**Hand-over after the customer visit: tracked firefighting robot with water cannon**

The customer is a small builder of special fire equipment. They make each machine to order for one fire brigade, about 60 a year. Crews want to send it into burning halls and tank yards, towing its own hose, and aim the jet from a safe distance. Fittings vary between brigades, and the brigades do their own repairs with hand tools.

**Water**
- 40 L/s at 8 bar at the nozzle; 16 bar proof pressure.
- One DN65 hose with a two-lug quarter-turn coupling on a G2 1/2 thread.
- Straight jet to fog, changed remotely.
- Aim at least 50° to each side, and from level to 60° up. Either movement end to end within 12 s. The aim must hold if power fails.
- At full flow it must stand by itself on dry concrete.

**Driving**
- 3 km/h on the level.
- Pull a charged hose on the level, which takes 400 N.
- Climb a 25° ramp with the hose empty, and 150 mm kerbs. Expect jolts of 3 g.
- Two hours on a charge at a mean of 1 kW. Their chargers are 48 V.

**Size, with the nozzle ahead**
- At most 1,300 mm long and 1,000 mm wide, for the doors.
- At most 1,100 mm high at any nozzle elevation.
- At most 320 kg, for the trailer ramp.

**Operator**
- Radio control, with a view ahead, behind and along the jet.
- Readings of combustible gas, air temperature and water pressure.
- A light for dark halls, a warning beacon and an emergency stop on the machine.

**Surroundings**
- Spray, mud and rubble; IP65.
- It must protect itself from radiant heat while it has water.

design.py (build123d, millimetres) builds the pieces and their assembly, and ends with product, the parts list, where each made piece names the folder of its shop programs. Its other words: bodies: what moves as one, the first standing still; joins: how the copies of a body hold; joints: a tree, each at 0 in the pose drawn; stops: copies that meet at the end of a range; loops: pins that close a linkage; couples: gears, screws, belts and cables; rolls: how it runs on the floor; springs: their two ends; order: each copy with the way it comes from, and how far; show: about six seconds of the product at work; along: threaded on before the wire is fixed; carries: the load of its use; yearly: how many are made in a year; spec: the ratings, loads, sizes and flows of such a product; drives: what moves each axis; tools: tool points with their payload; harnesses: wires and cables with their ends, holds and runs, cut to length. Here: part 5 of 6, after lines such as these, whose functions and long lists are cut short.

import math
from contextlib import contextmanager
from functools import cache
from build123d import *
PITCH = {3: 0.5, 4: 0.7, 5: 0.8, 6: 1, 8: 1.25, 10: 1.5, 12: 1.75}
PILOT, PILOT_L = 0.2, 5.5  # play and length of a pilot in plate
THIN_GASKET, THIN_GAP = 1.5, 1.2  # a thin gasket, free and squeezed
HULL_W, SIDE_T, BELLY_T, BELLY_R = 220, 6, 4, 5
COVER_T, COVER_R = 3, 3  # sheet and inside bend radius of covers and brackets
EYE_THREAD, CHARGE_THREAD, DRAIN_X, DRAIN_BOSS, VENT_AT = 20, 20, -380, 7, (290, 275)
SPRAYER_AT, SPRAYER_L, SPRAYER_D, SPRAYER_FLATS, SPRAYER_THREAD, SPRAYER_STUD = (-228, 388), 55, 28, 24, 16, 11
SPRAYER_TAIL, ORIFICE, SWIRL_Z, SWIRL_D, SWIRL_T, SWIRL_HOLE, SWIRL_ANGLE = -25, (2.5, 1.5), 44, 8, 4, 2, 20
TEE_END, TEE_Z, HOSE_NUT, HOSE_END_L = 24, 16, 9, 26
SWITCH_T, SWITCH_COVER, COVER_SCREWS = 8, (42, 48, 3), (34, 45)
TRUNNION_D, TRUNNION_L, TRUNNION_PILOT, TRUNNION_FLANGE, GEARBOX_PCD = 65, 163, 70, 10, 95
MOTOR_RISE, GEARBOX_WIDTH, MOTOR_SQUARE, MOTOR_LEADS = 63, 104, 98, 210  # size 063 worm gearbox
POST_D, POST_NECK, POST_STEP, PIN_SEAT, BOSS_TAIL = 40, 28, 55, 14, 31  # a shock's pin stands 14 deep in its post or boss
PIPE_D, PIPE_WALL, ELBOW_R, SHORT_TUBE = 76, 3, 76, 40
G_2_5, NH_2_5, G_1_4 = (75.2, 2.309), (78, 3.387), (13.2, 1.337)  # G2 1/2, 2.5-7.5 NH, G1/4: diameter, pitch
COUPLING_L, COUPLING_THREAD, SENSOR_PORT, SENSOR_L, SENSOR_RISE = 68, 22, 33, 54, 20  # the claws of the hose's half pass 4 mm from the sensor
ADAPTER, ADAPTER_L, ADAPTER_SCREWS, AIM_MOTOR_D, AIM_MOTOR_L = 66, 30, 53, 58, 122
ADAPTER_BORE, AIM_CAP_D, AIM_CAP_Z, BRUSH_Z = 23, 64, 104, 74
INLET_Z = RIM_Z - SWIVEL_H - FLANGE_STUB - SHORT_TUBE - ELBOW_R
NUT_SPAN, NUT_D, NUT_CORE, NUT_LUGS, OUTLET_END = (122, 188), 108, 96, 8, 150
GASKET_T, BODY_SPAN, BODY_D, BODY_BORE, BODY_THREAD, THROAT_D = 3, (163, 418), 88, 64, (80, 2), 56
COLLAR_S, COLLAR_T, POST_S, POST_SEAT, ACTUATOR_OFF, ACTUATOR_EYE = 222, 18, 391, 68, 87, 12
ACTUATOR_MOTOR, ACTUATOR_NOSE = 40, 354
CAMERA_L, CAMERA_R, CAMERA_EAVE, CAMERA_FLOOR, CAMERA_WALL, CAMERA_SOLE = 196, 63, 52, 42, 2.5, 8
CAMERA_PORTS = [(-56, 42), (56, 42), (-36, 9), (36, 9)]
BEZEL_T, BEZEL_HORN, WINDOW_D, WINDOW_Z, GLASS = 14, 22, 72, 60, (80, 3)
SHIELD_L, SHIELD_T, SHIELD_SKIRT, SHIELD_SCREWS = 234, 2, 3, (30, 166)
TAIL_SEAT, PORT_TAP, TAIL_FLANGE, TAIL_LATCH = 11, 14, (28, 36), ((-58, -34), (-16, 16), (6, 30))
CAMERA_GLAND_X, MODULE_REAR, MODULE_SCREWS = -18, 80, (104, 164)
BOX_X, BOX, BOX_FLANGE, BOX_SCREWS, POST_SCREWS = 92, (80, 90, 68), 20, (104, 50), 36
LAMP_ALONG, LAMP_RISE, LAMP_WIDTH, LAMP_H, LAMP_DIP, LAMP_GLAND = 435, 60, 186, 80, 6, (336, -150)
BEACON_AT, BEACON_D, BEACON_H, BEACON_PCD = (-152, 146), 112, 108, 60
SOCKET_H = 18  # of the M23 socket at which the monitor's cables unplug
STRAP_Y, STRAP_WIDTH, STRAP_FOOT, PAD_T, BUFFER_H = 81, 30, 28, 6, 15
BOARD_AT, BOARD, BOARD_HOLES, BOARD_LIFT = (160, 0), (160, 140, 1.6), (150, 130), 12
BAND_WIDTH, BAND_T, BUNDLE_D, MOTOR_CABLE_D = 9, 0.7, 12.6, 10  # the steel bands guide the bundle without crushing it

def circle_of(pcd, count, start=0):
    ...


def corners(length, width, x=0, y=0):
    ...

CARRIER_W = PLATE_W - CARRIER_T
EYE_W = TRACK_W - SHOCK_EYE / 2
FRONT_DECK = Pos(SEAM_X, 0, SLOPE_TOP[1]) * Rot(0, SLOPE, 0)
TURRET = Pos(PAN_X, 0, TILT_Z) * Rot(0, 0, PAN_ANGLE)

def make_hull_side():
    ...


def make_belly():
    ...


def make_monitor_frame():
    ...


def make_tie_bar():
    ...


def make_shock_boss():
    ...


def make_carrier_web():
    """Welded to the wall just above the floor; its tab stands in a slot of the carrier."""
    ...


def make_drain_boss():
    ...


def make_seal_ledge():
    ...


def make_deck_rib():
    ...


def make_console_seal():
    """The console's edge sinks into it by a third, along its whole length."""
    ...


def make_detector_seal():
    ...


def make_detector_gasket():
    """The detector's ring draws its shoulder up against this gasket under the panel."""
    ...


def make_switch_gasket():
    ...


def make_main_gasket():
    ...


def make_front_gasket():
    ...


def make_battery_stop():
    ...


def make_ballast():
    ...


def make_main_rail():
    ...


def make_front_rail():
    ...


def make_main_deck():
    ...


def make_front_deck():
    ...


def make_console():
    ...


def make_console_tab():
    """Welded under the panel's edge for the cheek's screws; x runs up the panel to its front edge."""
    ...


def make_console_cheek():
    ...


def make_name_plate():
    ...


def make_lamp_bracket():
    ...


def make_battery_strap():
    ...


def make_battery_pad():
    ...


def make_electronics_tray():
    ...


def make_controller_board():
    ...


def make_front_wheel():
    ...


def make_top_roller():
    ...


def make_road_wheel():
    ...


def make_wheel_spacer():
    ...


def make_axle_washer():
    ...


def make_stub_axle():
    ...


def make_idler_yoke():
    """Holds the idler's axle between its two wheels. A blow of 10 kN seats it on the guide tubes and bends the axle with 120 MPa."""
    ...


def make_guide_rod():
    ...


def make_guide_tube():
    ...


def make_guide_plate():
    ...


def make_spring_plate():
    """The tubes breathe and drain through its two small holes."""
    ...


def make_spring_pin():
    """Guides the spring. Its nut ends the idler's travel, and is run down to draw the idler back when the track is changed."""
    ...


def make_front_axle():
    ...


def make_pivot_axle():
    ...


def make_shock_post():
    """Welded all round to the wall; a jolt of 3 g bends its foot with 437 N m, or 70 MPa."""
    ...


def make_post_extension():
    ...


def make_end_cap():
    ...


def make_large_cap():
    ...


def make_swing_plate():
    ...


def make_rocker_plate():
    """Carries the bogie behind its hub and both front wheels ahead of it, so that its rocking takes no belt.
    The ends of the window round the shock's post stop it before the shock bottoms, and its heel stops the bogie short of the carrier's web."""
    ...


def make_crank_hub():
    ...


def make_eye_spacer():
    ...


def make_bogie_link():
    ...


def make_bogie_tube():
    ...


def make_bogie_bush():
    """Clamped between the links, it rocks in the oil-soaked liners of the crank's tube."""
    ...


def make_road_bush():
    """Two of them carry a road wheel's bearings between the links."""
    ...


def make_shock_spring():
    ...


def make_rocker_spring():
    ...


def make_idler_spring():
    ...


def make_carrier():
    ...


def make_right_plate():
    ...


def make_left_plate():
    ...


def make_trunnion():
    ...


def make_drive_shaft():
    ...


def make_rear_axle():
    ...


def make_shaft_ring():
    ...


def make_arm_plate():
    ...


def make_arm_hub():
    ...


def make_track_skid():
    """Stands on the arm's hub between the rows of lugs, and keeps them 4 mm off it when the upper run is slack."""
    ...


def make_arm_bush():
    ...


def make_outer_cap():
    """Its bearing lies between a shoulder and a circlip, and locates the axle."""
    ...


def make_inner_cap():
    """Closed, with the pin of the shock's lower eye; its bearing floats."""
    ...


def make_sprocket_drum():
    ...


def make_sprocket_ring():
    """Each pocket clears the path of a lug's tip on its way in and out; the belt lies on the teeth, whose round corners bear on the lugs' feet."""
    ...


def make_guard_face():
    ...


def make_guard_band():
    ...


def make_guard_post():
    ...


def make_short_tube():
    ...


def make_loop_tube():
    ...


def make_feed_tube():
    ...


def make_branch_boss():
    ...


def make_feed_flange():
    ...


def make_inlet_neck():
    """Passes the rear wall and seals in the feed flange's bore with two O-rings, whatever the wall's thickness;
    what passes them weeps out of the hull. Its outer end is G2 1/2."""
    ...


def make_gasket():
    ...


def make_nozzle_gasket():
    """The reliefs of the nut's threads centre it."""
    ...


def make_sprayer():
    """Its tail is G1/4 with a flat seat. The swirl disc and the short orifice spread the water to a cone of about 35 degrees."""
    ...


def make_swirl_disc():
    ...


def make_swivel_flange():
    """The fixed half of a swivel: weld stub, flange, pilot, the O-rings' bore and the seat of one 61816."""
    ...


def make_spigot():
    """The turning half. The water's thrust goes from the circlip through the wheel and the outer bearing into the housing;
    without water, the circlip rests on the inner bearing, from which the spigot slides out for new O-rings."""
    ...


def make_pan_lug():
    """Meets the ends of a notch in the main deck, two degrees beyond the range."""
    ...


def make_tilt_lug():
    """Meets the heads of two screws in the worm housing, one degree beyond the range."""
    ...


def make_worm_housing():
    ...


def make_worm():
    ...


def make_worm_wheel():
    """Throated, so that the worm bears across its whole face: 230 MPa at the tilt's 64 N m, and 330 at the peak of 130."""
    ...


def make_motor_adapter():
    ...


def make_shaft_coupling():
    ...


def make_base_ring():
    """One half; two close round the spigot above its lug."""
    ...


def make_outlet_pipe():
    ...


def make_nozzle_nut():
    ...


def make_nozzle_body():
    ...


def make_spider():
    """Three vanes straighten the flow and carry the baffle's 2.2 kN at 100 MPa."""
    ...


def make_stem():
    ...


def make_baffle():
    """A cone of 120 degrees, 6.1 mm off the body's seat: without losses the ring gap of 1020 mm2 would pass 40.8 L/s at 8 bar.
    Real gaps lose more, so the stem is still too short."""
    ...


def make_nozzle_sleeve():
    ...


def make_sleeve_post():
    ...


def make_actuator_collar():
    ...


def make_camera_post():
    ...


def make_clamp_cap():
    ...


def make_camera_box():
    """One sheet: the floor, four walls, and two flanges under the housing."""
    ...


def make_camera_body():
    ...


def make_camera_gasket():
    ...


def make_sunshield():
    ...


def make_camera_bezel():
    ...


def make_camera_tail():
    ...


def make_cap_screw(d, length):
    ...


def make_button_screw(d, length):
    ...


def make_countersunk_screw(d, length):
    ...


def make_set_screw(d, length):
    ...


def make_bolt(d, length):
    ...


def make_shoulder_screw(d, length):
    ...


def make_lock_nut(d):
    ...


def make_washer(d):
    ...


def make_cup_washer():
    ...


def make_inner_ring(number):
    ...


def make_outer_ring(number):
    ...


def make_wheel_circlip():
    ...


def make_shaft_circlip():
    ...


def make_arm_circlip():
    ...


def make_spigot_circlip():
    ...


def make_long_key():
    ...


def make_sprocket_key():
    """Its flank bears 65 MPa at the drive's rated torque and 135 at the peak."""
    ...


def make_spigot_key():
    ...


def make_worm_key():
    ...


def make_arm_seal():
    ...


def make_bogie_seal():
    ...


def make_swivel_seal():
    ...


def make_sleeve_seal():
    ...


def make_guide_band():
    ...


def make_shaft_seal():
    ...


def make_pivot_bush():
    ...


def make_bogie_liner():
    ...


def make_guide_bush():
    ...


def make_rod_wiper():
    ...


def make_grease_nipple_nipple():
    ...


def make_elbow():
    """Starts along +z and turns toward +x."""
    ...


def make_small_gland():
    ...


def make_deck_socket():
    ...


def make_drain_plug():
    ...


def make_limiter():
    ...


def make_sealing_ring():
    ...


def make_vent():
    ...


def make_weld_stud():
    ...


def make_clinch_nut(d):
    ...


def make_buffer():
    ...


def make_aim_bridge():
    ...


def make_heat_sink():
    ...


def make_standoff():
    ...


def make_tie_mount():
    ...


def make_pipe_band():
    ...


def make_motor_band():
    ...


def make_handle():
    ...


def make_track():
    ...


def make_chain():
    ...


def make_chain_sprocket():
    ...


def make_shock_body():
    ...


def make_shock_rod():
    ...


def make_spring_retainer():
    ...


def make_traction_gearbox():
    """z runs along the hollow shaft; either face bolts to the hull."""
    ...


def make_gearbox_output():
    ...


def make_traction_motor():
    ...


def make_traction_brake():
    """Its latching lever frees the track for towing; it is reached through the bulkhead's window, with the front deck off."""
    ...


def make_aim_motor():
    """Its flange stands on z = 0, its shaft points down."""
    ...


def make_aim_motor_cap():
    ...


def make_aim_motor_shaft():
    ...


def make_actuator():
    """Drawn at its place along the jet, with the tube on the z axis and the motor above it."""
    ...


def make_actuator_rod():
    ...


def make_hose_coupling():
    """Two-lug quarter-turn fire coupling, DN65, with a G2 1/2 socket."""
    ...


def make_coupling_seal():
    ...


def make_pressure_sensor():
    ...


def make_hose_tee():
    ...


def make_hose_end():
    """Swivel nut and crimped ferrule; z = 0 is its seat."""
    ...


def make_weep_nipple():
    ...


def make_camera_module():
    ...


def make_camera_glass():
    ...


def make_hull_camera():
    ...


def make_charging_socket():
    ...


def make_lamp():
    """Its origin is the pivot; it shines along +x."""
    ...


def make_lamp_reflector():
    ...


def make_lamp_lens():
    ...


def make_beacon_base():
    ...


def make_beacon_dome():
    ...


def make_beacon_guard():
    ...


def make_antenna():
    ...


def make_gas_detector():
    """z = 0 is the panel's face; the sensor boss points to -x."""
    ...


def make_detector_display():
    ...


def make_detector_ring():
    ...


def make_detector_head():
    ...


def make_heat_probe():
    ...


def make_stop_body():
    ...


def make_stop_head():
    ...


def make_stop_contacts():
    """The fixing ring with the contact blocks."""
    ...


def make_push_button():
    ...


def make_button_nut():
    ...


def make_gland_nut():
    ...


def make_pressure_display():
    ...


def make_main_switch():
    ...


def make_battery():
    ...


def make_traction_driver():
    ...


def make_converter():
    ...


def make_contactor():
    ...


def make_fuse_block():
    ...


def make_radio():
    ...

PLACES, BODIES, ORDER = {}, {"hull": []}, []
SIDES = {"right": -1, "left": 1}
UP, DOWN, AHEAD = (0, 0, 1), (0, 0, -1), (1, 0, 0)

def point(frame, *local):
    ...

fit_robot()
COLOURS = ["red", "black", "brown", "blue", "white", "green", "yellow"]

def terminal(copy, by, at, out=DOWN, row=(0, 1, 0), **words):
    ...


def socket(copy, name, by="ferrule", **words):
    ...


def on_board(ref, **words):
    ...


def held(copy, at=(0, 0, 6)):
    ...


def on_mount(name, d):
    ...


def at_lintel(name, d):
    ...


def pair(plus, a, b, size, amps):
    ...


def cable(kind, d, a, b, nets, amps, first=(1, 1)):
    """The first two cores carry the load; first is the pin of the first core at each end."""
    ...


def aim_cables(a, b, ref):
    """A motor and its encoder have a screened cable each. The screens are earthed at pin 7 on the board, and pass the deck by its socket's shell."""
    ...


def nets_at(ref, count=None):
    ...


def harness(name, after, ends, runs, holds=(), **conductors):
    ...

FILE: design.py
MOTOR_LEAD = (AIM_MOTOR_D + MOTOR_CABLE_D) / 2
VIDEO = ["+12V", "GND", "VIDEO", "VIDEO_GND"]
TRAY_DONE, DECK_DONE, ON_BENCH = "Charging socket-1", "Hose end-4", "Deck socket-1"  # the ties under the main deck are closed on the bench

harness("Battery", TRAY_DONE, {"a": socket("Battery-1", "load", "SB50", amps=120), "b": socket("Fuse block-1", "battery", pitch=16)},
        [["a", 190, [478, 128, 250], "b"]], wires=pair("+48V", "a", "b", "16 mm2 silicone", 60))  # the plug's rating with contacts for 16 mm2
harness("Charging", TRAY_DONE, {"a": terminal("Charging socket-1", "solder", (0, 0, -18), pitch=7), "b": socket("Battery-1", "charge", "XT60")},
        [["a", 145, [468, -108, 250], "b"]], wires=pair("CHARGE", "a", "b", "1.5 mm2", 10))
harness("Contactor feed", TRAY_DONE, {"a": socket("Fuse block-1", "main", pitch=11), "b": socket("Contactor-1", "in", pitch=11)}, [["a", 160, [420, 45, 308], "b"]],
        wires=[["+48V_RIGHT", "a.1", "b.1", "10 mm2 silicone red", 27], ["+48V_LEFT", "a.2", "b.2", "10 mm2 silicone orange", 27], ["GND", "a.3", "b.3", "16 mm2 silicone black", 54]])
harness("Board supply", TRAY_DONE, {"a": socket("Converter-1", "out", pitch=5), "b": on_board("J1")}, [["a", 155, [300, -60, 335], [245, -50, 345], "b"]],
        wires=[["+24V", "a.1", "b.2", "AWG16 silicone red", 12.2], ["GND", "a.2", "b.1", "AWG16 silicone black", 12.2]])
for k, (hand, side) in enumerate(SIDES.items(), 1):
    driver, motor = f"Traction driver-{3 - k}", f"Traction motor-{k}"
    leads = [terminal(motor, "lead", (MOTOR_LEADS, MOTOR_RISE + 63, z), AHEAD, UP) for z in (-16, 16)]
    harness(f"{hand.title()} supply", TRAY_DONE, {"a": socket("Contactor-1", hand, pitch=12), "b": socket(driver, "supply", pitch=12)},
            [["a", 135, [312, side * 80, 312], "b"]], wires=pair(f"+48V_{hand.upper()}_DRIVE", "a", "b", "10 mm2 silicone", 27))
    harness(f"{hand.title()} bus", TRAY_DONE, {"a": on_board(f"J{11 - k}"), "b": socket(driver, hand, "JST XH 3")},
            [{"via": ["a", 95, [232, side * 58, 328], "b"], "cover": "twisted"}], wires=[[net, f"a.{n}", f"b.{n}", f"AWG24 {COLOURS[-n]}", 0.05] for n, net in enumerate(nets_at("J9"), 1)])
    harness(f"{hand.title()} motor", TRAY_DONE, {"a": socket(driver, "phases", pitch=10), "b": leads[0]},
            [{"via": ["a", 225, "b"], "cover": "braid"}], wires=[[net, f"a.{n}", f"b.{n}", f"6 mm2 silicone {COLOURS[-n]}", 27] for n, net in enumerate("UVW", 1)])
    harness(f"{hand.title()} motor signals", TRAY_DONE, {"a": socket(driver, "sensors", "JST XH 7"), "b": leads[1]},
            [["a", 230, "b"]], cables=[cable("7x0.25 screened cable", 6.4, "a", "b", ["BRAKE+", "BRAKE-", "HALL_5V", "HALL_GND", "HALL_U", "HALL_V", "HALL_W"], 0.8)])
    # good for 175 bar and 200 degrees C
    harness(f"{hand.title()} sprayer hose", DECK_DONE, {end: terminal(f"Hose end-{2 * k - 1 + n}", "fitting", (0, 0, HOSE_END_L), UP, AHEAD) for n, end in enumerate("ab")},
            [["a", 195, [-280, side * 110, 346], "b"]], cables=[{"kind": "steel-braided PTFE hose 9.5x6.4", "d": 9.5, "from": "a", "to": "b"}])

harness("Weep hose", DECK_DONE, {"a": terminal("Weep nipple-2", "fitting", (0, 0, 12), UP, AHEAD, after="Weep nipple-2"), "b": terminal("Weep nipple-1", "fitting", (0, 0, 12), UP, AHEAD)},
        [["a", 205, [-90, -52, 270], "pipe", 155, "b"]], {"pipe": {"by": "tape", "on": "Feed tube-1", "at": [-200, -PIPE_D / 2 - 3.2, INLET_Z], "along": [-1, 0, 0], "after": "Hose tee-1"}},
        cables=[{"kind": "PU hose 6x4", "d": 6, "from": "a", "to": "b"}])  # open to the air: it bears no pressure
harness("Radio", TRAY_DONE, {"a": on_board("J7"), "b": socket("Radio-1", "control", "M8 4", keyed="pins, where the cameras have sockets")},
        [["a", 160, [70, -25, 352], "b"]], cables=[cable("4x0.25 cable", 4.5, "a", "b", nets_at("J7"), 1.1)])
harness("Front camera", TRAY_DONE, {"a": terminal("Hull camera-2", "lead", (0, 0, -24)), "b": socket("Radio-1", "front", "M8 4", keyed="label")},
        [["a", 265, "fore", 185, "aft", 230, "lintel", 160, [22, -55, 350], "b"]], {"fore": on_mount("fore", 4), "aft": on_mount("aft", 4), "lintel": at_lintel("front", 4)},
        cables=[cable("4x0.14 screened cable", 4, "a", "b", VIDEO, 0.1)])
harness("Rear camera", DECK_DONE, {"a": terminal("Hull camera-1", "lead", (0, 0, -24)), "b": socket("Radio-1", "rear", "M8 4", keyed="label")},
        [["a", 265, [-330, -100, 298], "motor", 240, [10, -60, 325], "b"]], {"motor": on_mount("rear", 4)},
        cables=[cable("4x0.14 screened cable", 4, "a", "b", VIDEO, 0.1)])
harness("Aerial", DECK_DONE, {"a": terminal("Antenna-1", "lead", (0, 0, -14)), "b": socket("Radio-1", "aerial", "SMA")},
        [["a", 215, [-195, 70, 330], "motor", 200, [15, 62, 305], "b"]], {"motor": on_mount("aerial", 2.6)},
        cables=[{"kind": "coax RG316", "d": 2.6, "from": "a", "to": "b"}])
harness("Pan motor", DECK_DONE, {"a": on_board("J2"), "b": terminal("Aim motor cap-2", "lead", (MOTOR_LEAD, 0, AIM_CAP_Z))},
        [["a", 105, "lintel", 158, "deck", 185, "b"]], {"lintel": at_lintel("pan", MOTOR_CABLE_D), "deck": on_mount("pan", MOTOR_CABLE_D)},
        cables=aim_cables("a", "b", "J2"))
harness("Beacon", DECK_DONE, {"a": on_board("J6"), "b": terminal("Beacon base-1", "lead", (0, 0, 0))},
        [["a", 162, "lintel", 122, "deck", 125, [-125, 146, 398], "b"]], {"lintel": at_lintel("beacon", 4), "deck": on_mount("beacon", 4)},
        cables=[cable("2x0.25 cable", 4, "a", "b", nets_at("J6", 2), 0.2)])
harness("Lamp", "Gland nut-2", {"a": on_board("J5", fitted_in_place=True), "b": terminal("Lamp-1", "lead", (-55.5, -50, 5.6), (-1, 0, 0))},
        [["a", 330, [270, 10, 355], [350, -120, 330], "gland", 185, point(FRONT_DECK, 338, -125, 72), "b"]], {"gland": held("Small gland-3")},
        cables=[cable("2x0.34 cable", 4.5, "a", "b", nets_at("J5"), 1.5)])

BAND = (PIPE_D / 2 + BUNDLE_D / 2, 0, 0)
harness("Deck", DECK_DONE,
        {"tilt": on_board("J3"), "spray": on_board("J4"), "radio": socket("Radio-1", "monitor", "M8 4", keyed="label"),
         "socket": terminal("Deck socket-1", "lead", (0, 0, -10), after=ON_BENCH)},
        [["tilt", 105, "lintel"], ["spray", 115, "lintel"], {"via": ["lintel", 185, "deck", 175, [-195, 92, 378], "socket"], "cover": "braid"}, ["radio", 245, [10, 75, 345], "deck"]],
        {"lintel": at_lintel("monitor", BUNDLE_D), "deck": on_mount("monitor", BUNDLE_D)},
        wires=[[net, f"spray.{n}", f"socket.{n + 6}", f"AWG22 {COLOURS[n - 1]}", 1 if n < 3 else 0.3] for n, net in enumerate(nets_at("J4"), 1)],
        cables=[*aim_cables("tilt", "socket", "J3"), cable("2x0.14 screened cable", 3.6, "socket", "radio", VIDEO[2:], 0.02, (11, 3))])
harness("Monitor", DECK_DONE,
        {"deck": terminal("Deck socket-1", "M23 12", (0, 0, SOCKET_H), UP, exit=[0.87, -0.5, 0]),
         "motor": terminal("Aim motor cap-1", "lead", (-MOTOR_LEAD, 0, AIM_CAP_Z)),
         "actuator": terminal("Actuator-1", "lead", (ACTUATOR_MOTOR + 6, 0, COLLAR_S + 22)),
         "camera": terminal("Camera module-1", "ferrule", (MODULE_REAR, 0, WINDOW_Z), (-1, 0, 0), pitch=3.5, after="Camera module-1")},
        [{"via": ["deck", 295, [-135, 50, 520], [-105, 0, 545], "band 1"], "cover": "braid"},
         {"via": ["band 1", 80, "band 2", 195, point(TURRET, 45, -222, 46), "band 3"], "cover": "braid"},
         ["band 3", 290, point(TURRET, 178, -180, 84), point(TURRET, 255, -166, 84), "motor band", 52, "motor"],
         ["band 3", 300, point(TURRET, 160, -175, 85), point(TURRET, 135, -60, 75), "camera gland", 135, "camera"],
         ["band 3", 290, point(TURRET, 165, -175, 90), point(TURRET, 165, -75, 85), "box", 160, "actuator"]],
        {"camera gland": held("Small gland-2"),
         **{f"band {n}": held(f"Pipe band-{n}", BAND) for n in (1, 2, 3)}, "motor band": held("Motor band-1", (MOTOR_LEAD, 0, 0)),
         "box": on_mount("box", 4)},
        cables=[*aim_cables("deck", "motor", "J3"), cable("2x0.25 robot cable", 4, "deck", "actuator", nets_at("J4", 2), 1, (7, 1)),
                cable("4x0.14 screened robot cable", 4.5, "deck", "camera", ["+12V_CAMERA", *VIDEO[1:]], 0.3, (9, 1))])

harness("Mains", DECK_DONE,
        {"fuse": socket("Fuse block-1", "aux", pitch=4), "converter": socket("Converter-1", "in", pitch=5), "coil": socket("Contactor-1", "coil", pitch=5), "board": on_board("J11"),
         "switch": terminal("Main switch-1", "ferrule", (0, 0, -36), pitch=10), "stop": terminal("Stop contacts-1", "ferrule", (0, 10, -47), row=AHEAD, pitch=10)},
        [["fuse", 120, [325, 75, 335], "tray"], ["converter", 190, [330, -40, 345], "tray"], ["coil", 90, "tray"], ["board", 65, "tray"],
         {"via": ["tray", 268, [160, 110, 365], "lintel", 160, "deck", 185, [-230, 160, 408], "console"], "cover": "braid"}, ["console", 130, "switch"], ["console", 110, "stop"]],
        {"tray": {"at": [270, 40, 345], "along": [-1, 0, 0]}, "lintel": at_lintel("mains", 7), "deck": on_mount("mains", 7), "console": {"at": [-265, 145, 385], "along": [-1, 0, 0]}},
        wires=[["+48V_AUX", "fuse.1", "switch.1", "1.5 mm2 red", 6.8], ["+48V_ON", "switch.2", "converter.1", "1.5 mm2 orange", 6.6], ["GND", "fuse.2", "converter.2", "1.5 mm2 black", 6.6],
               ["+48V_ON", "switch.3", "stop.1", "1 mm2 orange", 0.2], ["COIL", "stop.2", "coil.1", "1 mm2 yellow", 0.2], ["COIL_RETURN", "coil.2", "board.1", "1 mm2 blue", 0.2],
               ["GND", "board.2", "fuse.3", "1 mm2 black", 0.2]])

PANEL_PINS = ["gas.1", "gas.2", "gas.3", "loop.1", "meter.2", "probe.1", "probe.2", "key 1.1", "key 1.2", "key 2.1", "key 2.2", "stop.1", "stop.2"]
harness("Panel", DECK_DONE,
        {"board": on_board("J8", fitted_in_place=True), "gas": terminal("Gas detector-1", "ferrule", (0, 20, -56), pitch=4), "probe": terminal("Heat probe-1", "solder", (0, 0, -14), pitch=3),
         "meter": terminal("Pressure display-1", "ferrule", (0, 0, -20), pitch=4), "stop": terminal("Stop contacts-1", "ferrule", (0, -10, -47), row=AHEAD, pitch=10),
         **{f"key {n}": terminal(f"Push button-{n}", "ferrule", (0, 0, -30), pitch=6) for n in (1, 2)},
         "loop": {"by": "strip", "at": [-365, 85, 270], "along": UP}, "sensor": terminal("Pressure sensor-1", "lead", (0, 0, SENSOR_L), UP, AHEAD)},
        [{"via": ["board", 131, "lintel", 280, [-100, 126, 405], "deck", 130, "fork"], "cover": "braid"}, ["deck", 150, "stop"], ["fork", 100, "meter"], ["fork", 105, "key 1"], ["fork", 130, "key 2"],
         ["fork", 165, [-395, 20, 385], "probe"], ["fork", 255, [-355, -60, 350], "gas"], ["fork", 115, "loop", 110, "gland", 175, [-485, 150, 225], "sensor"]],
        {"lintel": at_lintel("panel", 8), "deck": on_mount("panel", 8), "fork": {"at": [-320, 85, 365], "along": [-1, 0, 0]}, "gland": held("Small gland-1")},
        wires=[*([net, f"board.{n}", pin, f"AWG24 {COLOURS[n % 7 - 1]}", 0.1] for n, (net, pin) in enumerate(zip(nets_at("J8"), PANEL_PINS), 1)), ["LOOP", "loop.2", "meter.1", "AWG24 grey", 0.02]],
        cables=[cable("2x0.25 cable", 4.5, "loop", "sensor", ["+24V_PANEL", "LOOP"], 0.02)])

# ================================================================ Parts list

S235, S355, CRMO, INOX = "mild steel S235", "structural steel S355", "alloy steel 42CrMo4", "stainless steel 304"
ALU, ALU_SHEET, BRONZE = "aluminium 6061-T6", "aluminium 5052-H32", "phosphor bronze"
BLACK, RED, ZINC, CREAM, SAGE = "#121314 paint", "#d8141a paint", "zinc steel", "#cfc4a4 paint", "#aeb5a0 paint"

MADE = {
    (S235, BLACK): ["Belly", "Monitor frame", "Tie bar", "Seal ledge", "Deck rib", "Main deck", "Front deck", "Console", "Console tab", "Console cheek", "Lamp bracket", "Battery strap", "Battery stop", "Ballast", "Carrier"],
    (S235, RED): ["Right plate", "Left plate", "Guard face", "Guard band", "Guard post"],
    (S355, BLACK): ["Hull side", "Shock boss", "Shock post", "Carrier web", "Drain boss", "Swing plate", "Rocker plate", "Crank hub", "Wheel spacer", "Bogie tube", "Bogie link", "Arm plate", "Arm hub", "Sprocket ring",
                    "Guide plate", "Guide tube", "Spring plate", "Spring pin", "Idler yoke"],
    (S355, ZINC): ["Trunnion", "Inner cap", "Axle washer", "End cap", "Large cap", "Eye spacer", "Road bush", "Shaft ring"],
    (CRMO, ZINC): ["Stub axle", "Front axle", "Pivot axle", "Post extension", "Drive shaft", "Rear axle"],
    ("case-hardening steel 16MnCr5", "ground steel"): ["Worm"],
    (ALU, "#26272a anodised aluminium"): ["Front wheel", "Top roller", "Road wheel", "Sprocket drum"],
    (ALU, BLACK): ["Worm housing", "Inlet neck", "Camera post", "Clamp cap"],
    (ALU, "#6b6f72 paint"): ["Motor adapter"],
    (ALU, "aluminium"): ["Main rail", "Front rail", "Outer cap", "Base ring", "Nozzle nut", "Nozzle body", "Nozzle sleeve", "Actuator collar"],
    (ALU_SHEET, "aluminium"): ["Electronics tray"],
    (ALU_SHEET, "dark grey paint"): ["Name plate"],
    (ALU_SHEET, BLACK): ["Camera box"],
    (INOX, "stainless steel"): ["Short tube", "Loop tube", "Feed tube", "Branch boss", "Feed flange", "Swivel flange", "Spigot", "Pan lug", "Tilt lug", "Shaft coupling", "Outlet pipe", "Spider", "Stem", "Baffle", "Sleeve post", "Guide rod", "Bogie bush"],
    (BRONZE, "bronze"): ["Arm bush"],
    ("brass C360", "brass"): ["Sprayer", "Swirl disc"],
    ("acetal (POM)", "black plastic"): ["Track skid"],
    ("spring steel", BLACK): ["Shock spring", "Rocker spring", "Idler spring"],
    ("rubber EPDM", "black rubber"): ["Gasket", "Nozzle gasket", "Detector seal", "Detector gasket", "Switch gasket", "Battery pad"],
    ("foam", "black rubber"): ["Main gasket", "Front gasket", "Console seal"],
    ("FR4", "green"): ["Controller board"],
}


def thread(male, d, start, end, pitch=None):
    start, end = ((0, 0, v) if isinstance(v, (int, float)) else v for v in (start, end))
    return {"male": male, "d": d, "pitch": pitch or PITCH[d], "from": list(start), "to": list(end)}


def tapped(d, points, z0, z1):
    return [thread(False, d, (x, y, z0), (x, y, z1)) for x, y in points]


def bought(name, material, finish, grams, *threads, **words):
    return {"bought": name, "material": material, "finish": finish, "grams": grams, **({"threads": list(threads)} if threads else {}), **words}


PIECES = {name: {"folder": name.lower().replace(" ", "_"), "material": material, "finish": finish} for (material, finish), names in MADE.items() for name in names}
PIECES["Hull side"]["threads"] = [thread(False, SPRAYER_THREAD, (*SPRAYER_AT, 0), (*SPRAYER_AT, SIDE_T), 1.5)]

PIECES["Sprayer"]["threads"] = [thread(True, SPRAYER_THREAD, 0, -SPRAYER_STUD, 1.5), thread(True, G_1_4[0], -SPRAYER_STUD - 2, SPRAYER_TAIL, G_1_4[1])]
PIECES["Shock post"]["threads"] = [thread(False, 10, EYE_W - HULL_W - PIN_SEAT, EYE_W - HULL_W - PIN_SEAT - 19)]
PIECES["Post extension"]["threads"] = [thread(True, 10, -PIN_SEAT - 3, -PIN_SEAT - 16), thread(False, 10, CARRIER_W - EYE_W + PILOT_L, CARRIER_W - EYE_W + PILOT_L - 22)]
PIECES["Outlet pipe"]["threads"] = [thread(True, NH_2_5[0], NUT_SPAN[0] + 2, OUTLET_END, NH_2_5[1])]
PIECES["Nozzle nut"]["threads"] = [thread(False, NH_2_5[0], NUT_SPAN[0], OUTLET_END, NH_2_5[1]), thread(False, BODY_THREAD[0], NUT_SPAN[1], BODY_SPAN[0], BODY_THREAD[1])]
PIECES["Nozzle body"]["threads"] = [thread(True, BODY_THREAD[0], BODY_SPAN[0], NUT_SPAN[1], BODY_THREAD[1])]

STANDARDS = {"Cap screw": "ISO4762", "Button screw": "ISO7380", "Countersunk screw": "ISO10642", "Set screw": "ISO4026", "Bolt": "ISO4017", "Nut": "ISO4032", "Lock nut": "ISO7040", "Clinch nut": "CLINCH", "Washer": "ISO7089"}
PIECES |= {name: {"bought": name.replace(kind, iso), "material": "stainless steel", "finish": "stainless steel"} for name in PLACES for kind, iso in STANDARDS.items() if name.startswith(kind + " M")}

GEARMOTOR = "brushless gear motor 48 V 1100 W with Hall sensors, 8 N m spring brake 24 V with latching hand release, and 30:1 hollow-shaft worm gearbox size 063"
AIM_MOTOR = "planetary gear motor 24 V 110 rpm 6 N m 4.3 A, 8 N m peak, with multi-turn absolute RS-485 encoder, IP66"
NOZZLE_DRIVE = "electric linear actuator 24 V 500 N 6 mm/s, stroke 30, with end switches, IP66"
SHOCK = "shock absorber 135 mm eye to eye, stroke 16, with bump stop and threaded spring seat"
WHEEL_BEARING, SHAFT_BEARING = "ball bearing 6204-2RS C4 20 x 47 x 14", "ball bearing 6205-2RS C3 25 x 52 x 15"
THIN_BEARING = "thin section bearing 61816-2RS 80 x 100 x 10, stainless"
THRUST_BEARING, WORM_BEARING = "ball bearing 61916-2RS 80 x 110 x 16, stainless, C0 20 kN", "angular contact ball bearing 7201 B 12 x 32 x 10"
FIRE_COUPLING = "two-lug fire hose coupling DN65, G2 1/2, with gauge port"
CCTV_HOUSING = "outdoor CCTV housing with die-cast ends, toughened window and sunshield, IP66"
LIGHT_BAR, BEACON = "LED light bar 24 V 36 W, IP67", "LED beacon 24 V 4 W with wire guard"
DETECTOR, STOP = "combustible gas detector 24 V 2 W, 4-20 mA, with display, IP66", "metal emergency stop button M22, 40 mm head, twist release, 2 NC, IP65"
PIECES |= {
    "Shoulder screw 12x30": bought("shoulder screw 12 x 30, M10, ISO 7379, 12.9, zinc flake ISO 10683", "alloy steel 12.9", "zinc flake steel", 50, thread(True, 10, -3, -16)),
    "Shoulder screw 12x70": bought("shoulder screw 12 x 70, M10, ISO 7379, 12.9, zinc flake ISO 10683", "alloy steel 12.9", "zinc flake steel", 85, thread(True, 10, -3, -16)),
    "Bearing 6204 inner ring": bought(WHEEL_BEARING, "bearing steel", "ground steel", 46),
    "Bearing 6204 outer ring": bought(WHEEL_BEARING, "bearing steel", "ground steel", 60),
    "Bearing 6205 inner ring": bought(SHAFT_BEARING, "bearing steel", "ground steel", 58),
    "Bearing 6205 outer ring": bought(SHAFT_BEARING, "bearing steel", "ground steel", 72),
    "Bearing 61816 inner ring": bought(THIN_BEARING, "stainless bearing steel", "ground steel", 70),
    "Bearing 61816 outer ring": bought(THIN_BEARING, "stainless bearing steel", "ground steel", 80),
    "Bearing 61916 inner ring": bought(THRUST_BEARING, "stainless bearing steel", "ground steel", 180),
    "Bearing 61916 outer ring": bought(THRUST_BEARING, "stainless bearing steel", "ground steel", 210),
    "Bearing 7201 inner ring": bought(WORM_BEARING, "bearing steel", "ground steel", 11),
    "Bearing 7201 outer ring": bought(WORM_BEARING, "bearing steel", "ground steel", 25),
    "Wheel circlip": bought("bore circlip DIN 472 47 x 1.75, groove 49.5 x 1.85", "spring steel", "blackened steel", 6.5, flexible=True),
    "Shaft circlip": bought("bore circlip DIN 472 52 x 2, groove 55 x 2.15", "spring steel", "blackened steel", 8, flexible=True),
    "Arm circlip": bought("shaft circlip DIN 471 65 x 2.5, groove 62 x 2.65", "spring steel", "blackened steel", 19, flexible=True),
    "Spigot circlip": bought("shaft circlip DIN 471 80 x 2.5, groove 76.5 x 2.65", "spring steel", "blackened steel", 28, flexible=True),
    "Long key": bought("parallel key DIN 6885 A 8 x 7 x 50", "steel C45", "steel", 21),
    "Sprocket key": bought("parallel key DIN 6885 B 8 x 7 x 32", "steel C45", "steel", 14),
    "Spigot key": bought("parallel key DIN 6885 B 6 x 6 x 16", "stainless steel 316", "steel", 4.5),
    "Worm key": bought("parallel key DIN 6885 A 4 x 4 x 12", "stainless steel 316", "steel", 1.4),
    "Swivel seal": {"bought": "ORING 74x2.5", "material": "rubber NBR"},
    "Sleeve seal": {"bought": "ORING 84x2.5", "material": "rubber NBR"},
    "Arm seal": {"bought": "ORING 65x2", "material": "rubber NBR"},
    "Bogie seal": bought("lip sealing ring 16 x 22 x 3, steel-backed, press-in, nbr", "rubber NBR", "black rubber", 1.3),
    "Bogie liner": bought("sintered bronze bush 16 x 22 x 25", "sintered bronze SINT-A50, oil-soaked", "bronze", 30),
    "Guide bush": bought("wrapped composite bush 20 x 23 x 25", "mild steel strip with sintered bronze and PTFE lining", "tin-plated steel", 19),
    "Rod wiper": bought("rod wiper 20 x 28 x 5, press-in, nbr", "rubber NBR", "black rubber", 3),
    "Grease nipple": bought("grease nipple M6, DIN 71412 A, straight", ZINC, ZINC, 3.1, thread(True, 6, -5.5, 0)),
    "Worm wheel": bought("throated worm wheel, module 2, 54 teeth, for a single-start worm of 24, bore 80, keyway 6", BRONZE, "bronze", 640),
    "Guide band": bought("guide strip 10 x 1.5, bronze-filled PTFE, cut to length", "PTFE", "brown plastic", 12, flexible=True),
    "Shaft seal": bought("rotary shaft seal 25 x 52 x 7, type AS, nbr", "rubber", "black rubber", 18),
    "Pivot bush": bought("flanged sintered bush 25 x 32 x 20, flange 39 x 3.5", "sintered bronze", "bronze", 50),
    "Elbow": bought("butt-weld elbow 90 degrees, 76 x 3, radius 76, polished", INOX, "stainless steel", 650),
    "Small gland": bought("cable gland M12 x 1.5, nylon, IP68", "pa6", "black plastic", 5, thread(True, 12, 0, -8, 1.5)),
    "Gland nut": bought("lock nut M12 x 1.5 for a cable gland", "pa6", "black plastic", 1, thread(False, 12, 0, 5, 1.5)),
    "Deck socket": bought("M23 panel socket, 12 pins of 8 A, with M25 x 1.5 thread, IP67", "brass", "black paint", 45, thread(True, 25, 0, -10, 1.5)),
    "Drain plug": bought("screw plug DIN908 M12x1.5, steel, hexagon socket 6", S235, ZINC, 13.4, thread(True, 12, -2.25, -12, 1.5)),
    "Cup washer": bought("cup washer 6.4 x 18 for a cap screw, anodised", "aluminium", "#b5222a anodised aluminium", 1.1),
    "Limiter": bought("spacer ring 6.4 x 12 x 2, stainless", INOX, "stainless steel", 1.3),
    "Sealing ring": bought("flat sealing ring DIN 7603 12 x 15.5 x 1.5, copper, for M12", "copper", "copper", 1),
    "Vent": bought("pressure-equalising membrane vent M12 x 1.5 with O-ring, IP68", "pa6", "black plastic", 3, thread(True, 12, 0, -8, 1.5)),
    "Weld stud": bought("weld stud M6 x 16, ISO 13918 PT, steel 4.8, copper plated", S235, "copper", 3.5, thread(True, 6, 2, 16)),
    "Buffer": bought("rubber buffer mount 15 x 15 M4, two tapped holes", "rubber NR", "black rubber", 7, thread(False, 4, 0, 4), thread(False, 4, BUFFER_H, BUFFER_H - 4)),
    "Aim bridge": bought("motor bridge DRV8432, HSOP-36 with its heat slug on top", "epoxy", "black plastic", 2),
    "Heat sink": bought("extruded heat sink 17 x 17 x 12, 20 K/W, with thermal adhesive", "aluminium", "#26272a anodised aluminium", 4),
    "Standoff": bought("hexagon standoff M3 x 12, male and female", "brass", "brass", 2.5, thread(True, 3, 0, -6), thread(False, 3, BOARD_LIFT, BOARD_LIFT - 7)),
    "Tie mount": bought("cable tie base 20 x 20, for bonding", "pa6", "black plastic", 1.2),
    "Pipe band": bought("worm-drive hose clip 70-90, band 9", INOX, "stainless steel", 24, flexible=True),
    "Motor band": bought("worm-drive hose clip 50-70, band 9", INOX, "stainless steel", 20, flexible=True),
    "Handle": bought("bridge handle, holes 94 apart", "PA6-GF30", "black plastic", 45),
    "Track": bought("endless rubber track belt 150 wide, 39 pitches, aramid cords", "rubber NR", "#1c1b1a rubber", 9500),
    "Chain": bought("roller chain 10B-1, simplex, 48 pitches", "steel", "steel", 720),
    "Chain sprocket": bought("sprocket 10B-1, 20 teeth, bore 25, keyway 8, five holes 10", "steel C45", "steel", 680),
    "Shock body": bought(SHOCK, "steel", ZINC, 160),
    "Shock rod": bought(SHOCK, "steel", "chrome", 58),
    "Spring retainer": bought(SHOCK, "steel", "chrome", 19),
    "Traction gearbox": bought(GEARMOTOR, "aluminium", "grey paint", 4900, *[t for end in (-1, 1) for t in tapped(8, circle_of(GEARBOX_PCD, 4, 45), end * GEARBOX_WIDTH / 2, end * (GEARBOX_WIDTH / 2 - 16))]),
    "Gearbox output": bought(GEARMOTOR, "steel", "steel", 1400),
    "Traction motor": bought(GEARMOTOR, "aluminium", "black paint", 5400),
    "Traction brake": bought(GEARMOTOR, "steel", ZINC, 1200),
    "Aim motor": bought(AIM_MOTOR, "steel", "#55595c paint", 1050),
    "Aim motor cap": bought(AIM_MOTOR, "aluminium", "#b4b9b6 paint", 120),
    "Aim motor shaft": bought(AIM_MOTOR, "steel C45", "steel", 30),
    "Actuator": bought(NOZZLE_DRIVE, "aluminium", "#b9b9b6 paint", 620),
    "Actuator rod": bought(NOZZLE_DRIVE, "stainless steel", "stainless steel", 90),
    "Hose coupling": bought(FIRE_COUPLING, "aluminium", "aluminium", 720, thread(False, G_2_5[0], 0, COUPLING_THREAD, G_2_5[1]), thread(False, G_1_4[0], (0, 49, SENSOR_PORT), (0, 34, SENSOR_PORT), G_1_4[1])),
    "Coupling seal": bought(FIRE_COUPLING, "rubber NBR", "black rubber", 15),
    "Pressure sensor": bought("pressure transmitter 16 bar, G1/4, 4-20 mA", "stainless steel", "dark grey plastic", 70, thread(True, G_1_4[0], 0, -12, G_1_4[1])),
    "Hose tee": bought("male tee G1/4 with strainer", "brass", "brass", 60, thread(True, G_1_4[0], 0, -9, G_1_4[1]), *[thread(True, G_1_4[0], (0, end * TEE_END, TEE_Z), (0, end * (TEE_END - 11), TEE_Z), G_1_4[1]) for end in (-1, 1)]),
    "Hose end": bought("crimped hose end DN6 with swivel nut G1/4 and flat seal", INOX, "stainless steel", 28, thread(False, G_1_4[0], -HOSE_NUT, 0, G_1_4[1])),
    "Weep nipple": bought("hose nipple M5 for 4 mm bore", "brass", "brass", 2, thread(True, 5, 0, -4)),
    "Camera module": bought("zoom camera module 12 V 3 W", "aluminium", "black plastic", 300, *tapped(4, [(x, 0) for x in MODULE_SCREWS], CAMERA_SOLE, CAMERA_SOLE + 10)),
    "Camera body": bought(CCTV_HOUSING, "aluminium", CREAM, 1020, *tapped(5, corners(*BOX_SCREWS, BOX_X), 0, CAMERA_SOLE),
                          *tapped(3, [(x, 0) for x in SHIELD_SCREWS], CAMERA_EAVE + CAMERA_R, CAMERA_EAVE + CAMERA_R - 6),
                          *[thread(False, 4, (mouth, *at), (end, *at)) for at in CAMERA_PORTS for mouth, end in ((THIN_GAP, PORT_TAP), (CAMERA_L - THIN_GAP, CAMERA_L - PORT_TAP))]),
    "Camera bezel": bought(CCTV_HOUSING, "aluminium", CREAM, 210),
    "Camera tail": bought(CCTV_HOUSING, "aluminium", SAGE, 330),
    "Sunshield": bought(CCTV_HOUSING, "aluminium", SAGE, 260),
    "Camera gasket": bought(CCTV_HOUSING, "rubber EPDM", "black rubber", 5),
    "Camera glass": bought(CCTV_HOUSING, "glass", "clear", 38),
    "Hull camera": bought("flush camera 12 V 1 W, M20 x 1.5, IP68", "stainless steel", "dark grey paint", 45, thread(True, EYE_THREAD, 0, -20, 1.5)),
    "Charging socket": bought("charging socket 2-pole 10 A with cap, M20 x 1.5", "brass", "brass", 40, thread(True, CHARGE_THREAD, 0, -12, 1.5)),
    "Lamp": bought(LIGHT_BAR, "aluminium", BLACK, 820, *[thread(False, 8, (0, end * LAMP_WIDTH / 2, 0), (0, end * (LAMP_WIDTH / 2 - 14), 0)) for end in (-1, 1)]),
    "Lamp reflector": bought(LIGHT_BAR, "PC", "white plastic", 60),
    "Lamp lens": bought(LIGHT_BAR, "PC", "clear", 20),
    "Beacon base": bought(BEACON, "aluminium", BLACK, 220, *tapped(6, circle_of(BEACON_PCD, 2), 0, 12)),
    "Beacon dome": bought(BEACON, "PC", "#f08010 plastic", 90),
    "Beacon guard": bought(BEACON, "steel", "white paint", 110),
    "Antenna": bought("whip antenna with loading coil, M12 x 1.5 bulkhead base", "steel", BLACK, 90, thread(True, 12, 0, -14, 1.5)),
    "Gas detector": bought(DETECTOR, "aluminium", "#1f8fd8 paint", 750),
    "Detector ring": bought(DETECTOR, "aluminium", "#1f8fd8 paint", 280),
    "Detector display": bought(DETECTOR, "glass", "#e0405a plastic", 80),
    "Detector head": bought(DETECTOR, "stainless steel", "stainless steel", 260),
    "Heat probe": bought("NTC temperature probe 10 k, M12 x 1", "stainless steel", "stainless steel", 30, thread(True, 12, 0, -14, 1)),
    "Stop body": bought(STOP, "zinc", "chrome", 30, thread(True, 22, 0, -13, 1.5)),
    "Stop head": bought(STOP, "pa6", "#e8401c plastic", 14),
    "Stop contacts": bought(STOP, "pa6", "grey plastic", 32, thread(False, 22, -COVER_T, -14, 1.5)),
    "Push button": bought("sealed push switch M19, latching, 5 A, IP67", "stainless steel", "stainless steel", 25, thread(True, 19, 0, -16, 1)),
    "Button nut": bought("panel nut M19 x 1", "stainless steel", "stainless steel", 3, thread(False, 19, 0, 3, 1)),
    "Pressure display": bought("loop-powered panel meter 4-20 mA, 49 x 29, front IP65", "ABS", "#3a2a30 plastic", 25),
    "Main switch": bought("main switch 60 V 16 A under a flip cover, IP67", "PC", "dark grey plastic", 90, *tapped(3, corners(*COVER_SCREWS), SWITCH_T, 1)),
    "Battery": bought("LiFePO4 battery 48 V 50 Ah 120 A with protection board, thermistor, SB50 socket, fused charge port and recessed handles", "aluminium", "#2b4f86 paint", 24000),
    "Traction driver": bought("brushless motor driver 48 V 30 A, 60 A peak, CAN, with brake output", "aluminium", "aluminium", 650),
    "Contactor": bought("two-pole DC contactor 100 A with precharge and negative bar, coil 48 V", "PBT-GF30", "grey plastic", 380),
    "Fuse block": bought("fuse block 58 V with fuses 40 A, 40 A and 10 A and negative bar", "PBT-GF30", "black plastic", 160),
    "Converter": bought("DC converter 48 V to 24 V 360 W", "aluminium", "aluminium", 300),
    "Radio": bought("radio control receiver and video transmitter 12 V 8 W", "aluminium", "aluminium", 260),
}


def copies(piece, shape):
    return [at * shape for at in PLACES[piece]]


if __name__ == "__main__":
    assembly = Compound(children=[
        *copies("Belly", make_belly()),  # Belly
        *copies("Monitor frame", make_monitor_frame()),  # Monitor frame
        *copies("Tie bar", make_tie_bar()),  # Tie bar
        *copies("Seal ledge", make_seal_ledge()),  # Seal ledge
        *copies("Deck rib", make_deck_rib()),  # Deck rib
        *copies("Main deck", make_main_deck()),  # Main deck
        *copies("Front deck", make_front_deck()),  # Front deck
        *copies("Console", make_console()),  # Console
        *copies("Console tab", make_console_tab()),  # Console tab
        *copies("Console cheek", make_console_cheek()),  # Console cheek
        *copies("Lamp bracket", make_lamp_bracket()),  # Lamp bracket
        *copies("Battery strap", make_battery_strap()),  # Battery strap
        *copies("Battery stop", make_battery_stop()),  # Battery stop
        *copies("Ballast", make_ballast()),  # Ballast
        *copies("Carrier", make_carrier()),  # Carrier
        *copies("Right plate", make_right_plate()),  # Right plate
        *copies("Left plate", make_left_plate()),  # Left plate
        *copies("Guard face", make_guard_face()),  # Guard face
        *copies("Guard band", make_guard_band()),  # Guard band
        *copies("Guard post", make_guard_post()),  # Guard post
        *copies("Hull side", make_hull_side()),  # Hull side
        *copies("Shock boss", make_shock_boss()),  # Shock boss
        *copies("Drain boss", make_drain_boss()),  # Drain boss
        *copies("Swing plate", make_swing_plate()),  # Swing plate
        *copies("Rocker plate", make_rocker_plate()),  # Rocker plate
        *copies("Crank hub", make_crank_hub()),  # Crank hub
        *copies("Wheel spacer", make_wheel_spacer()),  # Wheel spacer
        *copies("Carrier web", make_carrier_web()),  # Carrier web
        *copies("Guide plate", make_guide_plate()),  # Guide plate
        *copies("Guide tube", make_guide_tube()),  # Guide tube
        *copies("Spring plate", make_spring_plate()),  # Spring plate
        *copies("Spring pin", make_spring_pin()),  # Spring pin
        *copies("Idler yoke", make_idler_yoke()),  # Idler yoke
        *copies("Guide rod", make_guide_rod()),  # Guide rod
        *copies("Bogie tube", make_bogie_tube()),  # Bogie tube
        *copies("Bogie link", make_bogie_link()),  # Bogie link
        *copies("Arm plate", make_arm_plate()),  # Arm plate
        *copies("Arm hub", make_arm_hub()),  # Arm hub
        *copies("Sprocket ring", make_sprocket_ring()),  # Sprocket ring
        *copies("Trunnion", make_trunnion()),  # Trunnion
        *copies("Inner cap", make_inner_cap()),  # Inner cap
        *copies("Axle washer", make_axle_washer()),  # Axle washer
        *copies("End cap", make_end_cap()),  # End cap
        *copies("Large cap", make_large_cap()),  # Large cap
        *copies("Eye spacer", make_eye_spacer()),  # Eye spacer
        *copies("Road bush", make_road_bush()),  # Road bush
        *copies("Shaft ring", make_shaft_ring()),  # Shaft ring
        *copies("Stub axle", make_stub_axle()),  # Stub axle
        *copies("Front axle", make_front_axle()),  # Front axle
        *copies("Pivot axle", make_pivot_axle()),  # Pivot axle
        *copies("Shock post", make_shock_post()),  # Shock post
        *copies("Post extension", make_post_extension()),  # Post extension
        *copies("Drive shaft", make_drive_shaft()),  # Drive shaft
        *copies("Rear axle", make_rear_axle()),  # Rear axle
        *copies("Front wheel", make_front_wheel()),  # Front wheel
        *copies("Top roller", make_top_roller()),  # Top roller
        *copies("Road wheel", make_road_wheel()),  # Road wheel
        *copies("Sprocket drum", make_sprocket_drum()),  # Sprocket drum
        *copies("Worm housing", make_worm_housing()),  # Worm housing
        *copies("Inlet neck", make_inlet_neck()),  # Inlet neck
        *copies("Camera post", make_camera_post()),  # Camera post
        *copies("Clamp cap", make_clamp_cap()),  # Clamp cap
        *copies("Camera box", make_camera_box()),  # Camera box
        *copies("Motor adapter", make_motor_adapter()),  # Motor adapter
        *copies("Main rail", make_main_rail()),  # Main rail
        *copies("Front rail", make_front_rail()),  # Front rail
        *copies("Outer cap", make_outer_cap()),  # Outer cap
        *copies("Base ring", make_base_ring()),  # Base ring
        *copies("Nozzle nut", make_nozzle_nut()),  # Nozzle nut
        *copies("Nozzle body", make_nozzle_body()),  # Nozzle body
        *copies("Nozzle sleeve", make_nozzle_sleeve()),  # Nozzle sleeve
        *copies("Actuator collar", make_actuator_collar()),  # Actuator collar
        *copies("Electronics tray", make_electronics_tray()),  # Electronics tray
        *copies("Name plate", make_name_plate()),  # Name plate
        *copies("Sunshield", make_sunshield()),  # Sunshield
        *copies("Camera body", make_camera_body()),  # Camera body
        *copies("Camera bezel", make_camera_bezel()),  # Camera bezel
        *copies("Camera tail", make_camera_tail()),  # Camera tail
        *copies("Short tube", make_short_tube()),  # Short tube
        *copies("Loop tube", make_loop_tube()),  # Loop tube
        *copies("Feed tube", make_feed_tube()),  # Feed tube
        *copies("Branch boss", make_branch_boss()),  # Branch boss
        *copies("Feed flange", make_feed_flange()),  # Feed flange
        *copies("Swivel flange", make_swivel_flange()),  # Swivel flange
        *copies("Spigot", make_spigot()),  # Spigot
        *copies("Pan lug", make_pan_lug()),  # Pan lug
        *copies("Tilt lug", make_tilt_lug()),  # Tilt lug
        *copies("Worm", make_worm()),  # Worm
        *copies("Shaft coupling", make_shaft_coupling()),  # Shaft coupling
        *copies("Outlet pipe", make_outlet_pipe()),  # Outlet pipe
        *copies("Spider", make_spider()),  # Spider
        *copies("Stem", make_stem()),  # Stem
        *copies("Baffle", make_baffle()),  # Baffle
        *copies("Sleeve post", make_sleeve_post()),  # Sleeve post
        *copies("Arm bush", make_arm_bush()),  # Arm bush
        *copies("Bogie bush", make_bogie_bush()),  # Bogie bush
        *copies("Worm wheel", make_worm_wheel()),  # Worm wheel
        *copies("Sprayer", make_sprayer()),  # Sprayer
        *copies("Swirl disc", make_swirl_disc()),  # Swirl disc
        *copies("Track skid", make_track_skid()),  # Track skid
        *copies("Shock spring", make_shock_spring()),  # Shock spring
        *copies("Rocker spring", make_rocker_spring()),  # Rocker spring
        *copies("Idler spring", make_idler_spring()),  # Idler spring
        *copies("Gasket", make_gasket()),  # Gasket
        *copies("Nozzle gasket", make_nozzle_gasket()),  # Nozzle gasket
        *copies("Camera gasket", make_camera_gasket()),  # Camera gasket
        *copies("Detector seal", make_detector_seal()),  # Detector seal
        *copies("Detector gasket", make_detector_gasket()),  # Detector gasket
        *copies("Switch gasket", make_switch_gasket()),  # Switch gasket
        *copies("Battery pad", make_battery_pad()),  # Battery pad
        *copies("Main gasket", make_main_gasket()),  # Main gasket
        *copies("Front gasket", make_front_gasket()),  # Front gasket
        *copies("Console seal", make_console_seal()),  # Console seal
        *copies("Controller board", make_controller_board()),  # Controller board
        *copies("Cap screw M6x20", make_cap_screw(6, 20)),  # Cap screw M6x20
        *copies("Lock nut M6", make_lock_nut(6)),  # Lock nut M6
        *copies("Button screw M6x10", make_button_screw(6, 10)),  # Button screw M6x10
        *copies("Washer M12", make_washer(12)),  # Washer M12
        *copies("Bolt M12x25", make_bolt(12, 25)),  # Bolt M12x25
        *copies("Bolt M10x25", make_bolt(10, 25)),  # Bolt M10x25
        *copies("Cap screw M4x8", make_cap_screw(4, 8)),  # Cap screw M4x8
        *copies("Cap screw M8x30", make_cap_screw(8, 30)),  # Cap screw M8x30
        *copies("Button screw M8x25", make_button_screw(8, 25)),  # Button screw M8x25
        *copies("Lock nut M10", make_lock_nut(10)),  # Lock nut M10
        *copies("Lock nut M12", make_lock_nut(12)),  # Lock nut M12
        *copies("Countersunk screw M10x25", make_countersunk_screw(10, 25)),  # Countersunk screw M10x25
        *copies("Button screw M6x16", make_button_screw(6, 16)),  # Button screw M6x16
        *copies("Cap screw M8x12", make_cap_screw(8, 12)),  # Cap screw M8x12
        *copies("Button screw M4x6", make_button_screw(4, 6)),  # Button screw M4x6
        *copies("Washer M6", make_washer(6)),  # Washer M6
        *copies("Clinch nut M4", make_clinch_nut(4)),  # Clinch nut M4
        *copies("Clinch nut M3", make_clinch_nut(3)),  # Clinch nut M3
        *copies("Button screw M3x6", make_button_screw(3, 6)),  # Button screw M3x6
        *copies("Cap screw M5x45", make_cap_screw(5, 45)),  # Cap screw M5x45
        *copies("Bolt M8x20", make_bolt(8, 20)),  # Bolt M8x20
        *copies("Bolt M10x100", make_bolt(10, 100)),  # Bolt M10x100
        *copies("Cap screw M8x40", make_cap_screw(8, 40)),  # Cap screw M8x40
        *copies("Cap screw M6x35", make_cap_screw(6, 35)),  # Cap screw M6x35
        *copies("Set screw M5x8", make_set_screw(5, 8)),  # Set screw M5x8
        *copies("Set screw M3x16", make_set_screw(3, 16)),  # Set screw M3x16
        *copies("Washer M8", make_washer(8)),  # Washer M8
        *copies("Button screw M4x16", make_button_screw(4, 16)),  # Button screw M4x16
        *copies("Button screw M4x20", make_button_screw(4, 20)),  # Button screw M4x20
        *copies("Cap screw M5x10", make_cap_screw(5, 10)),  # Cap screw M5x10
        *copies("Cap screw M6x45", make_cap_screw(6, 45)),  # Cap screw M6x45
        *copies("Cap screw M6x90", make_cap_screw(6, 90)),  # Cap screw M6x90
        *copies("Clinch nut M5", make_clinch_nut(5)),  # Clinch nut M5
        *copies("Clinch nut M6", make_clinch_nut(6)),  # Clinch nut M6
        *copies("Button screw M5x8", make_button_screw(5, 8)),  # Button screw M5x8
        *copies("Cap screw M6x16", make_cap_screw(6, 16)),  # Cap screw M6x16
        *copies("Cap screw M8x16", make_cap_screw(8, 16)),  # Cap screw M8x16
        *copies("Cap screw M8x60", make_cap_screw(8, 60)),  # Cap screw M8x60
        *copies("Bearing 6204 inner ring", make_inner_ring(6204)),  # Bearing 6204 inner ring
        *copies("Bearing 6204 outer ring", make_outer_ring(6204)),  # Bearing 6204 outer ring
        *copies("Bearing 6205 inner ring", make_inner_ring(6205)),  # Bearing 6205 inner ring
        *copies("Bearing 6205 outer ring", make_outer_ring(6205)),  # Bearing 6205 outer ring
        *copies("Shoulder screw 12x30", make_shoulder_screw(12, 30)),  # Shoulder screw 12x30
        *copies("Shoulder screw 12x70", make_shoulder_screw(12, 70)),  # Shoulder screw 12x70
        *copies("Bearing 61816 inner ring", make_inner_ring(61816)),  # Bearing 61816 inner ring
        *copies("Bearing 61816 outer ring", make_outer_ring(61816)),  # Bearing 61816 outer ring
        *copies("Bearing 61916 inner ring", make_inner_ring(61916)),  # Bearing 61916 inner ring
        *copies("Bearing 61916 outer ring", make_outer_ring(61916)),  # Bearing 61916 outer ring
        *copies("Bearing 7201 inner ring", make_inner_ring(7201)),  # Bearing 7201 inner ring
        *copies("Bearing 7201 outer ring", make_outer_ring(7201)),  # Bearing 7201 outer ring
        *copies("Wheel circlip", make_wheel_circlip()),  # Wheel circlip
        *copies("Shaft circlip", make_shaft_circlip()),  # Shaft circlip
        *copies("Arm circlip", make_arm_circlip()),  # Arm circlip
        *copies("Spigot circlip", make_spigot_circlip()),  # Spigot circlip
        *copies("Long key", make_long_key()),  # Long key
        *copies("Sprocket key", make_sprocket_key()),  # Sprocket key
        *copies("Spigot key", make_spigot_key()),  # Spigot key
        *copies("Worm key", make_worm_key()),  # Worm key
        *copies("Swivel seal", make_swivel_seal()),  # Swivel seal
        *copies("Sleeve seal", make_sleeve_seal()),  # Sleeve seal
        *copies("Arm seal", make_arm_seal()),  # Arm seal
        *copies("Bogie seal", make_bogie_seal()),  # Bogie seal
        *copies("Bogie liner", make_bogie_liner()),  # Bogie liner
        *copies("Guide bush", make_guide_bush()),  # Guide bush
        *copies("Rod wiper", make_rod_wiper()),  # Rod wiper
        *copies("Grease nipple", make_grease_nipple_nipple()),  # Grease nipple
        *copies("Guide band", make_guide_band()),  # Guide band
        *copies("Shaft seal", make_shaft_seal()),  # Shaft seal
        *copies("Pivot bush", make_pivot_bush()),  # Pivot bush
        *copies("Elbow", make_elbow()),  # Elbow
        *copies("Small gland", make_small_gland()),  # Small gland
        *copies("Gland nut", make_gland_nut()),  # Gland nut
        *copies("Deck socket", make_deck_socket()),  # Deck socket
        *copies("Drain plug", make_drain_plug()),  # Drain plug
        *copies("Cup washer", make_cup_washer()),  # Cup washer
        *copies("Limiter", make_limiter()),  # Limiter
        *copies("Sealing ring", make_sealing_ring()),  # Sealing ring
        *copies("Vent", make_vent()),  # Vent
        *copies("Weld stud", make_weld_stud()),  # Weld stud
        *copies("Buffer", make_buffer()),  # Buffer
        *copies("Aim bridge", make_aim_bridge()),  # Aim bridge
        *copies("Heat sink", make_heat_sink()),  # Heat sink
        *copies("Standoff", make_standoff()),  # Standoff
        *copies("Tie mount", make_tie_mount()),  # Tie mount
        *copies("Pipe band", make_pipe_band()),  # Pipe band
        *copies("Motor band", make_motor_band()),  # Motor band
        *copies("Handle", make_handle()),  # Handle
        *copies("Track", make_track()),  # Track
        *copies("Chain", make_chain()),  # Chain
        *copies("Chain sprocket", make_chain_sprocket()),  # Chain sprocket
        *copies("Shock body", make_shock_body()),  # Shock body
        *copies("Shock rod", make_shock_rod()),  # Shock rod
        *copies("Spring retainer", make_spring_retainer()),  # Spring retainer
        *copies("Traction gearbox", make_traction_gearbox()),  # Traction gearbox
        *copies("Gearbox output", make_gearbox_output()),  # Gearbox output
        *copies("Traction motor", make_traction_motor()),  # Traction motor
        *copies("Traction brake", make_traction_brake()),  # Traction brake
        *copies("Aim motor", make_aim_motor()),  # Aim motor
        *copies("Aim motor cap", make_aim_motor_cap()),  # Aim motor cap
        *copies("Aim motor shaft", make_aim_motor_shaft()),  # Aim motor shaft
        *copies("Actuator", make_actuator()),  # Actuator
        *copies("Actuator rod", make_actuator_rod()),  # Actuator rod
        *copies("Hose coupling", make_hose_coupling()),  # Hose coupling
        *copies("Coupling seal", make_coupling_seal()),  # Coupling seal
        *copies("Pressure sensor", make_pressure_sensor()),  # Pressure sensor
        *copies("Hose tee", make_hose_tee()),  # Hose tee
        *copies("Hose end", make_hose_end()),  # Hose end
        *copies("Weep nipple", make_weep_nipple()),  # Weep nipple
        *copies("Camera module", make_camera_module()),  # Camera module
        *copies("Camera glass", make_camera_glass()),  # Camera glass
        *copies("Hull camera", make_hull_camera()),  # Hull camera
        *copies("Charging socket", make_charging_socket()),  # Charging socket
        *copies("Lamp", make_lamp()),  # Lamp
        *copies("Lamp reflector", make_lamp_reflector()),  # Lamp reflector
        *copies("Lamp lens", make_lamp_lens()),  # Lamp lens
        *copies("Beacon base", make_beacon_base()),  # Beacon base
        *copies("Beacon dome", make_beacon_dome()),  # Beacon dome
        *copies("Beacon guard", make_beacon_guard()),  # Beacon guard
        *copies("Antenna", make_antenna()),  # Antenna
        *copies("Gas detector", make_gas_detector()),  # Gas detector
        *copies("Detector ring", make_detector_ring()),  # Detector ring
        *copies("Detector display", make_detector_display()),  # Detector display
        *copies("Detector head", make_detector_head()),  # Detector head
        *copies("Heat probe", make_heat_probe()),  # Heat probe
        *copies("Stop body", make_stop_body()),  # Stop body
        *copies("Stop head", make_stop_head()),  # Stop head
        *copies("Stop contacts", make_stop_contacts()),  # Stop contacts
        *copies("Push button", make_push_button()),  # Push button
        *copies("Button nut", make_button_nut()),  # Button nut
        *copies("Pressure display", make_pressure_display()),  # Pressure display
        *copies("Main switch", make_main_switch()),  # Main switch
        *copies("Battery", make_battery()),  # Battery
        *copies("Traction driver", make_traction_driver()),  # Traction driver
        *copies("Contactor", make_contactor()),  # Contactor
        *copies("Fuse block", make_fuse_block()),  # Fuse block
        *copies("Converter", make_converter()),  # Converter
        *copies("Radio", make_radio()),  # Radio
    ])
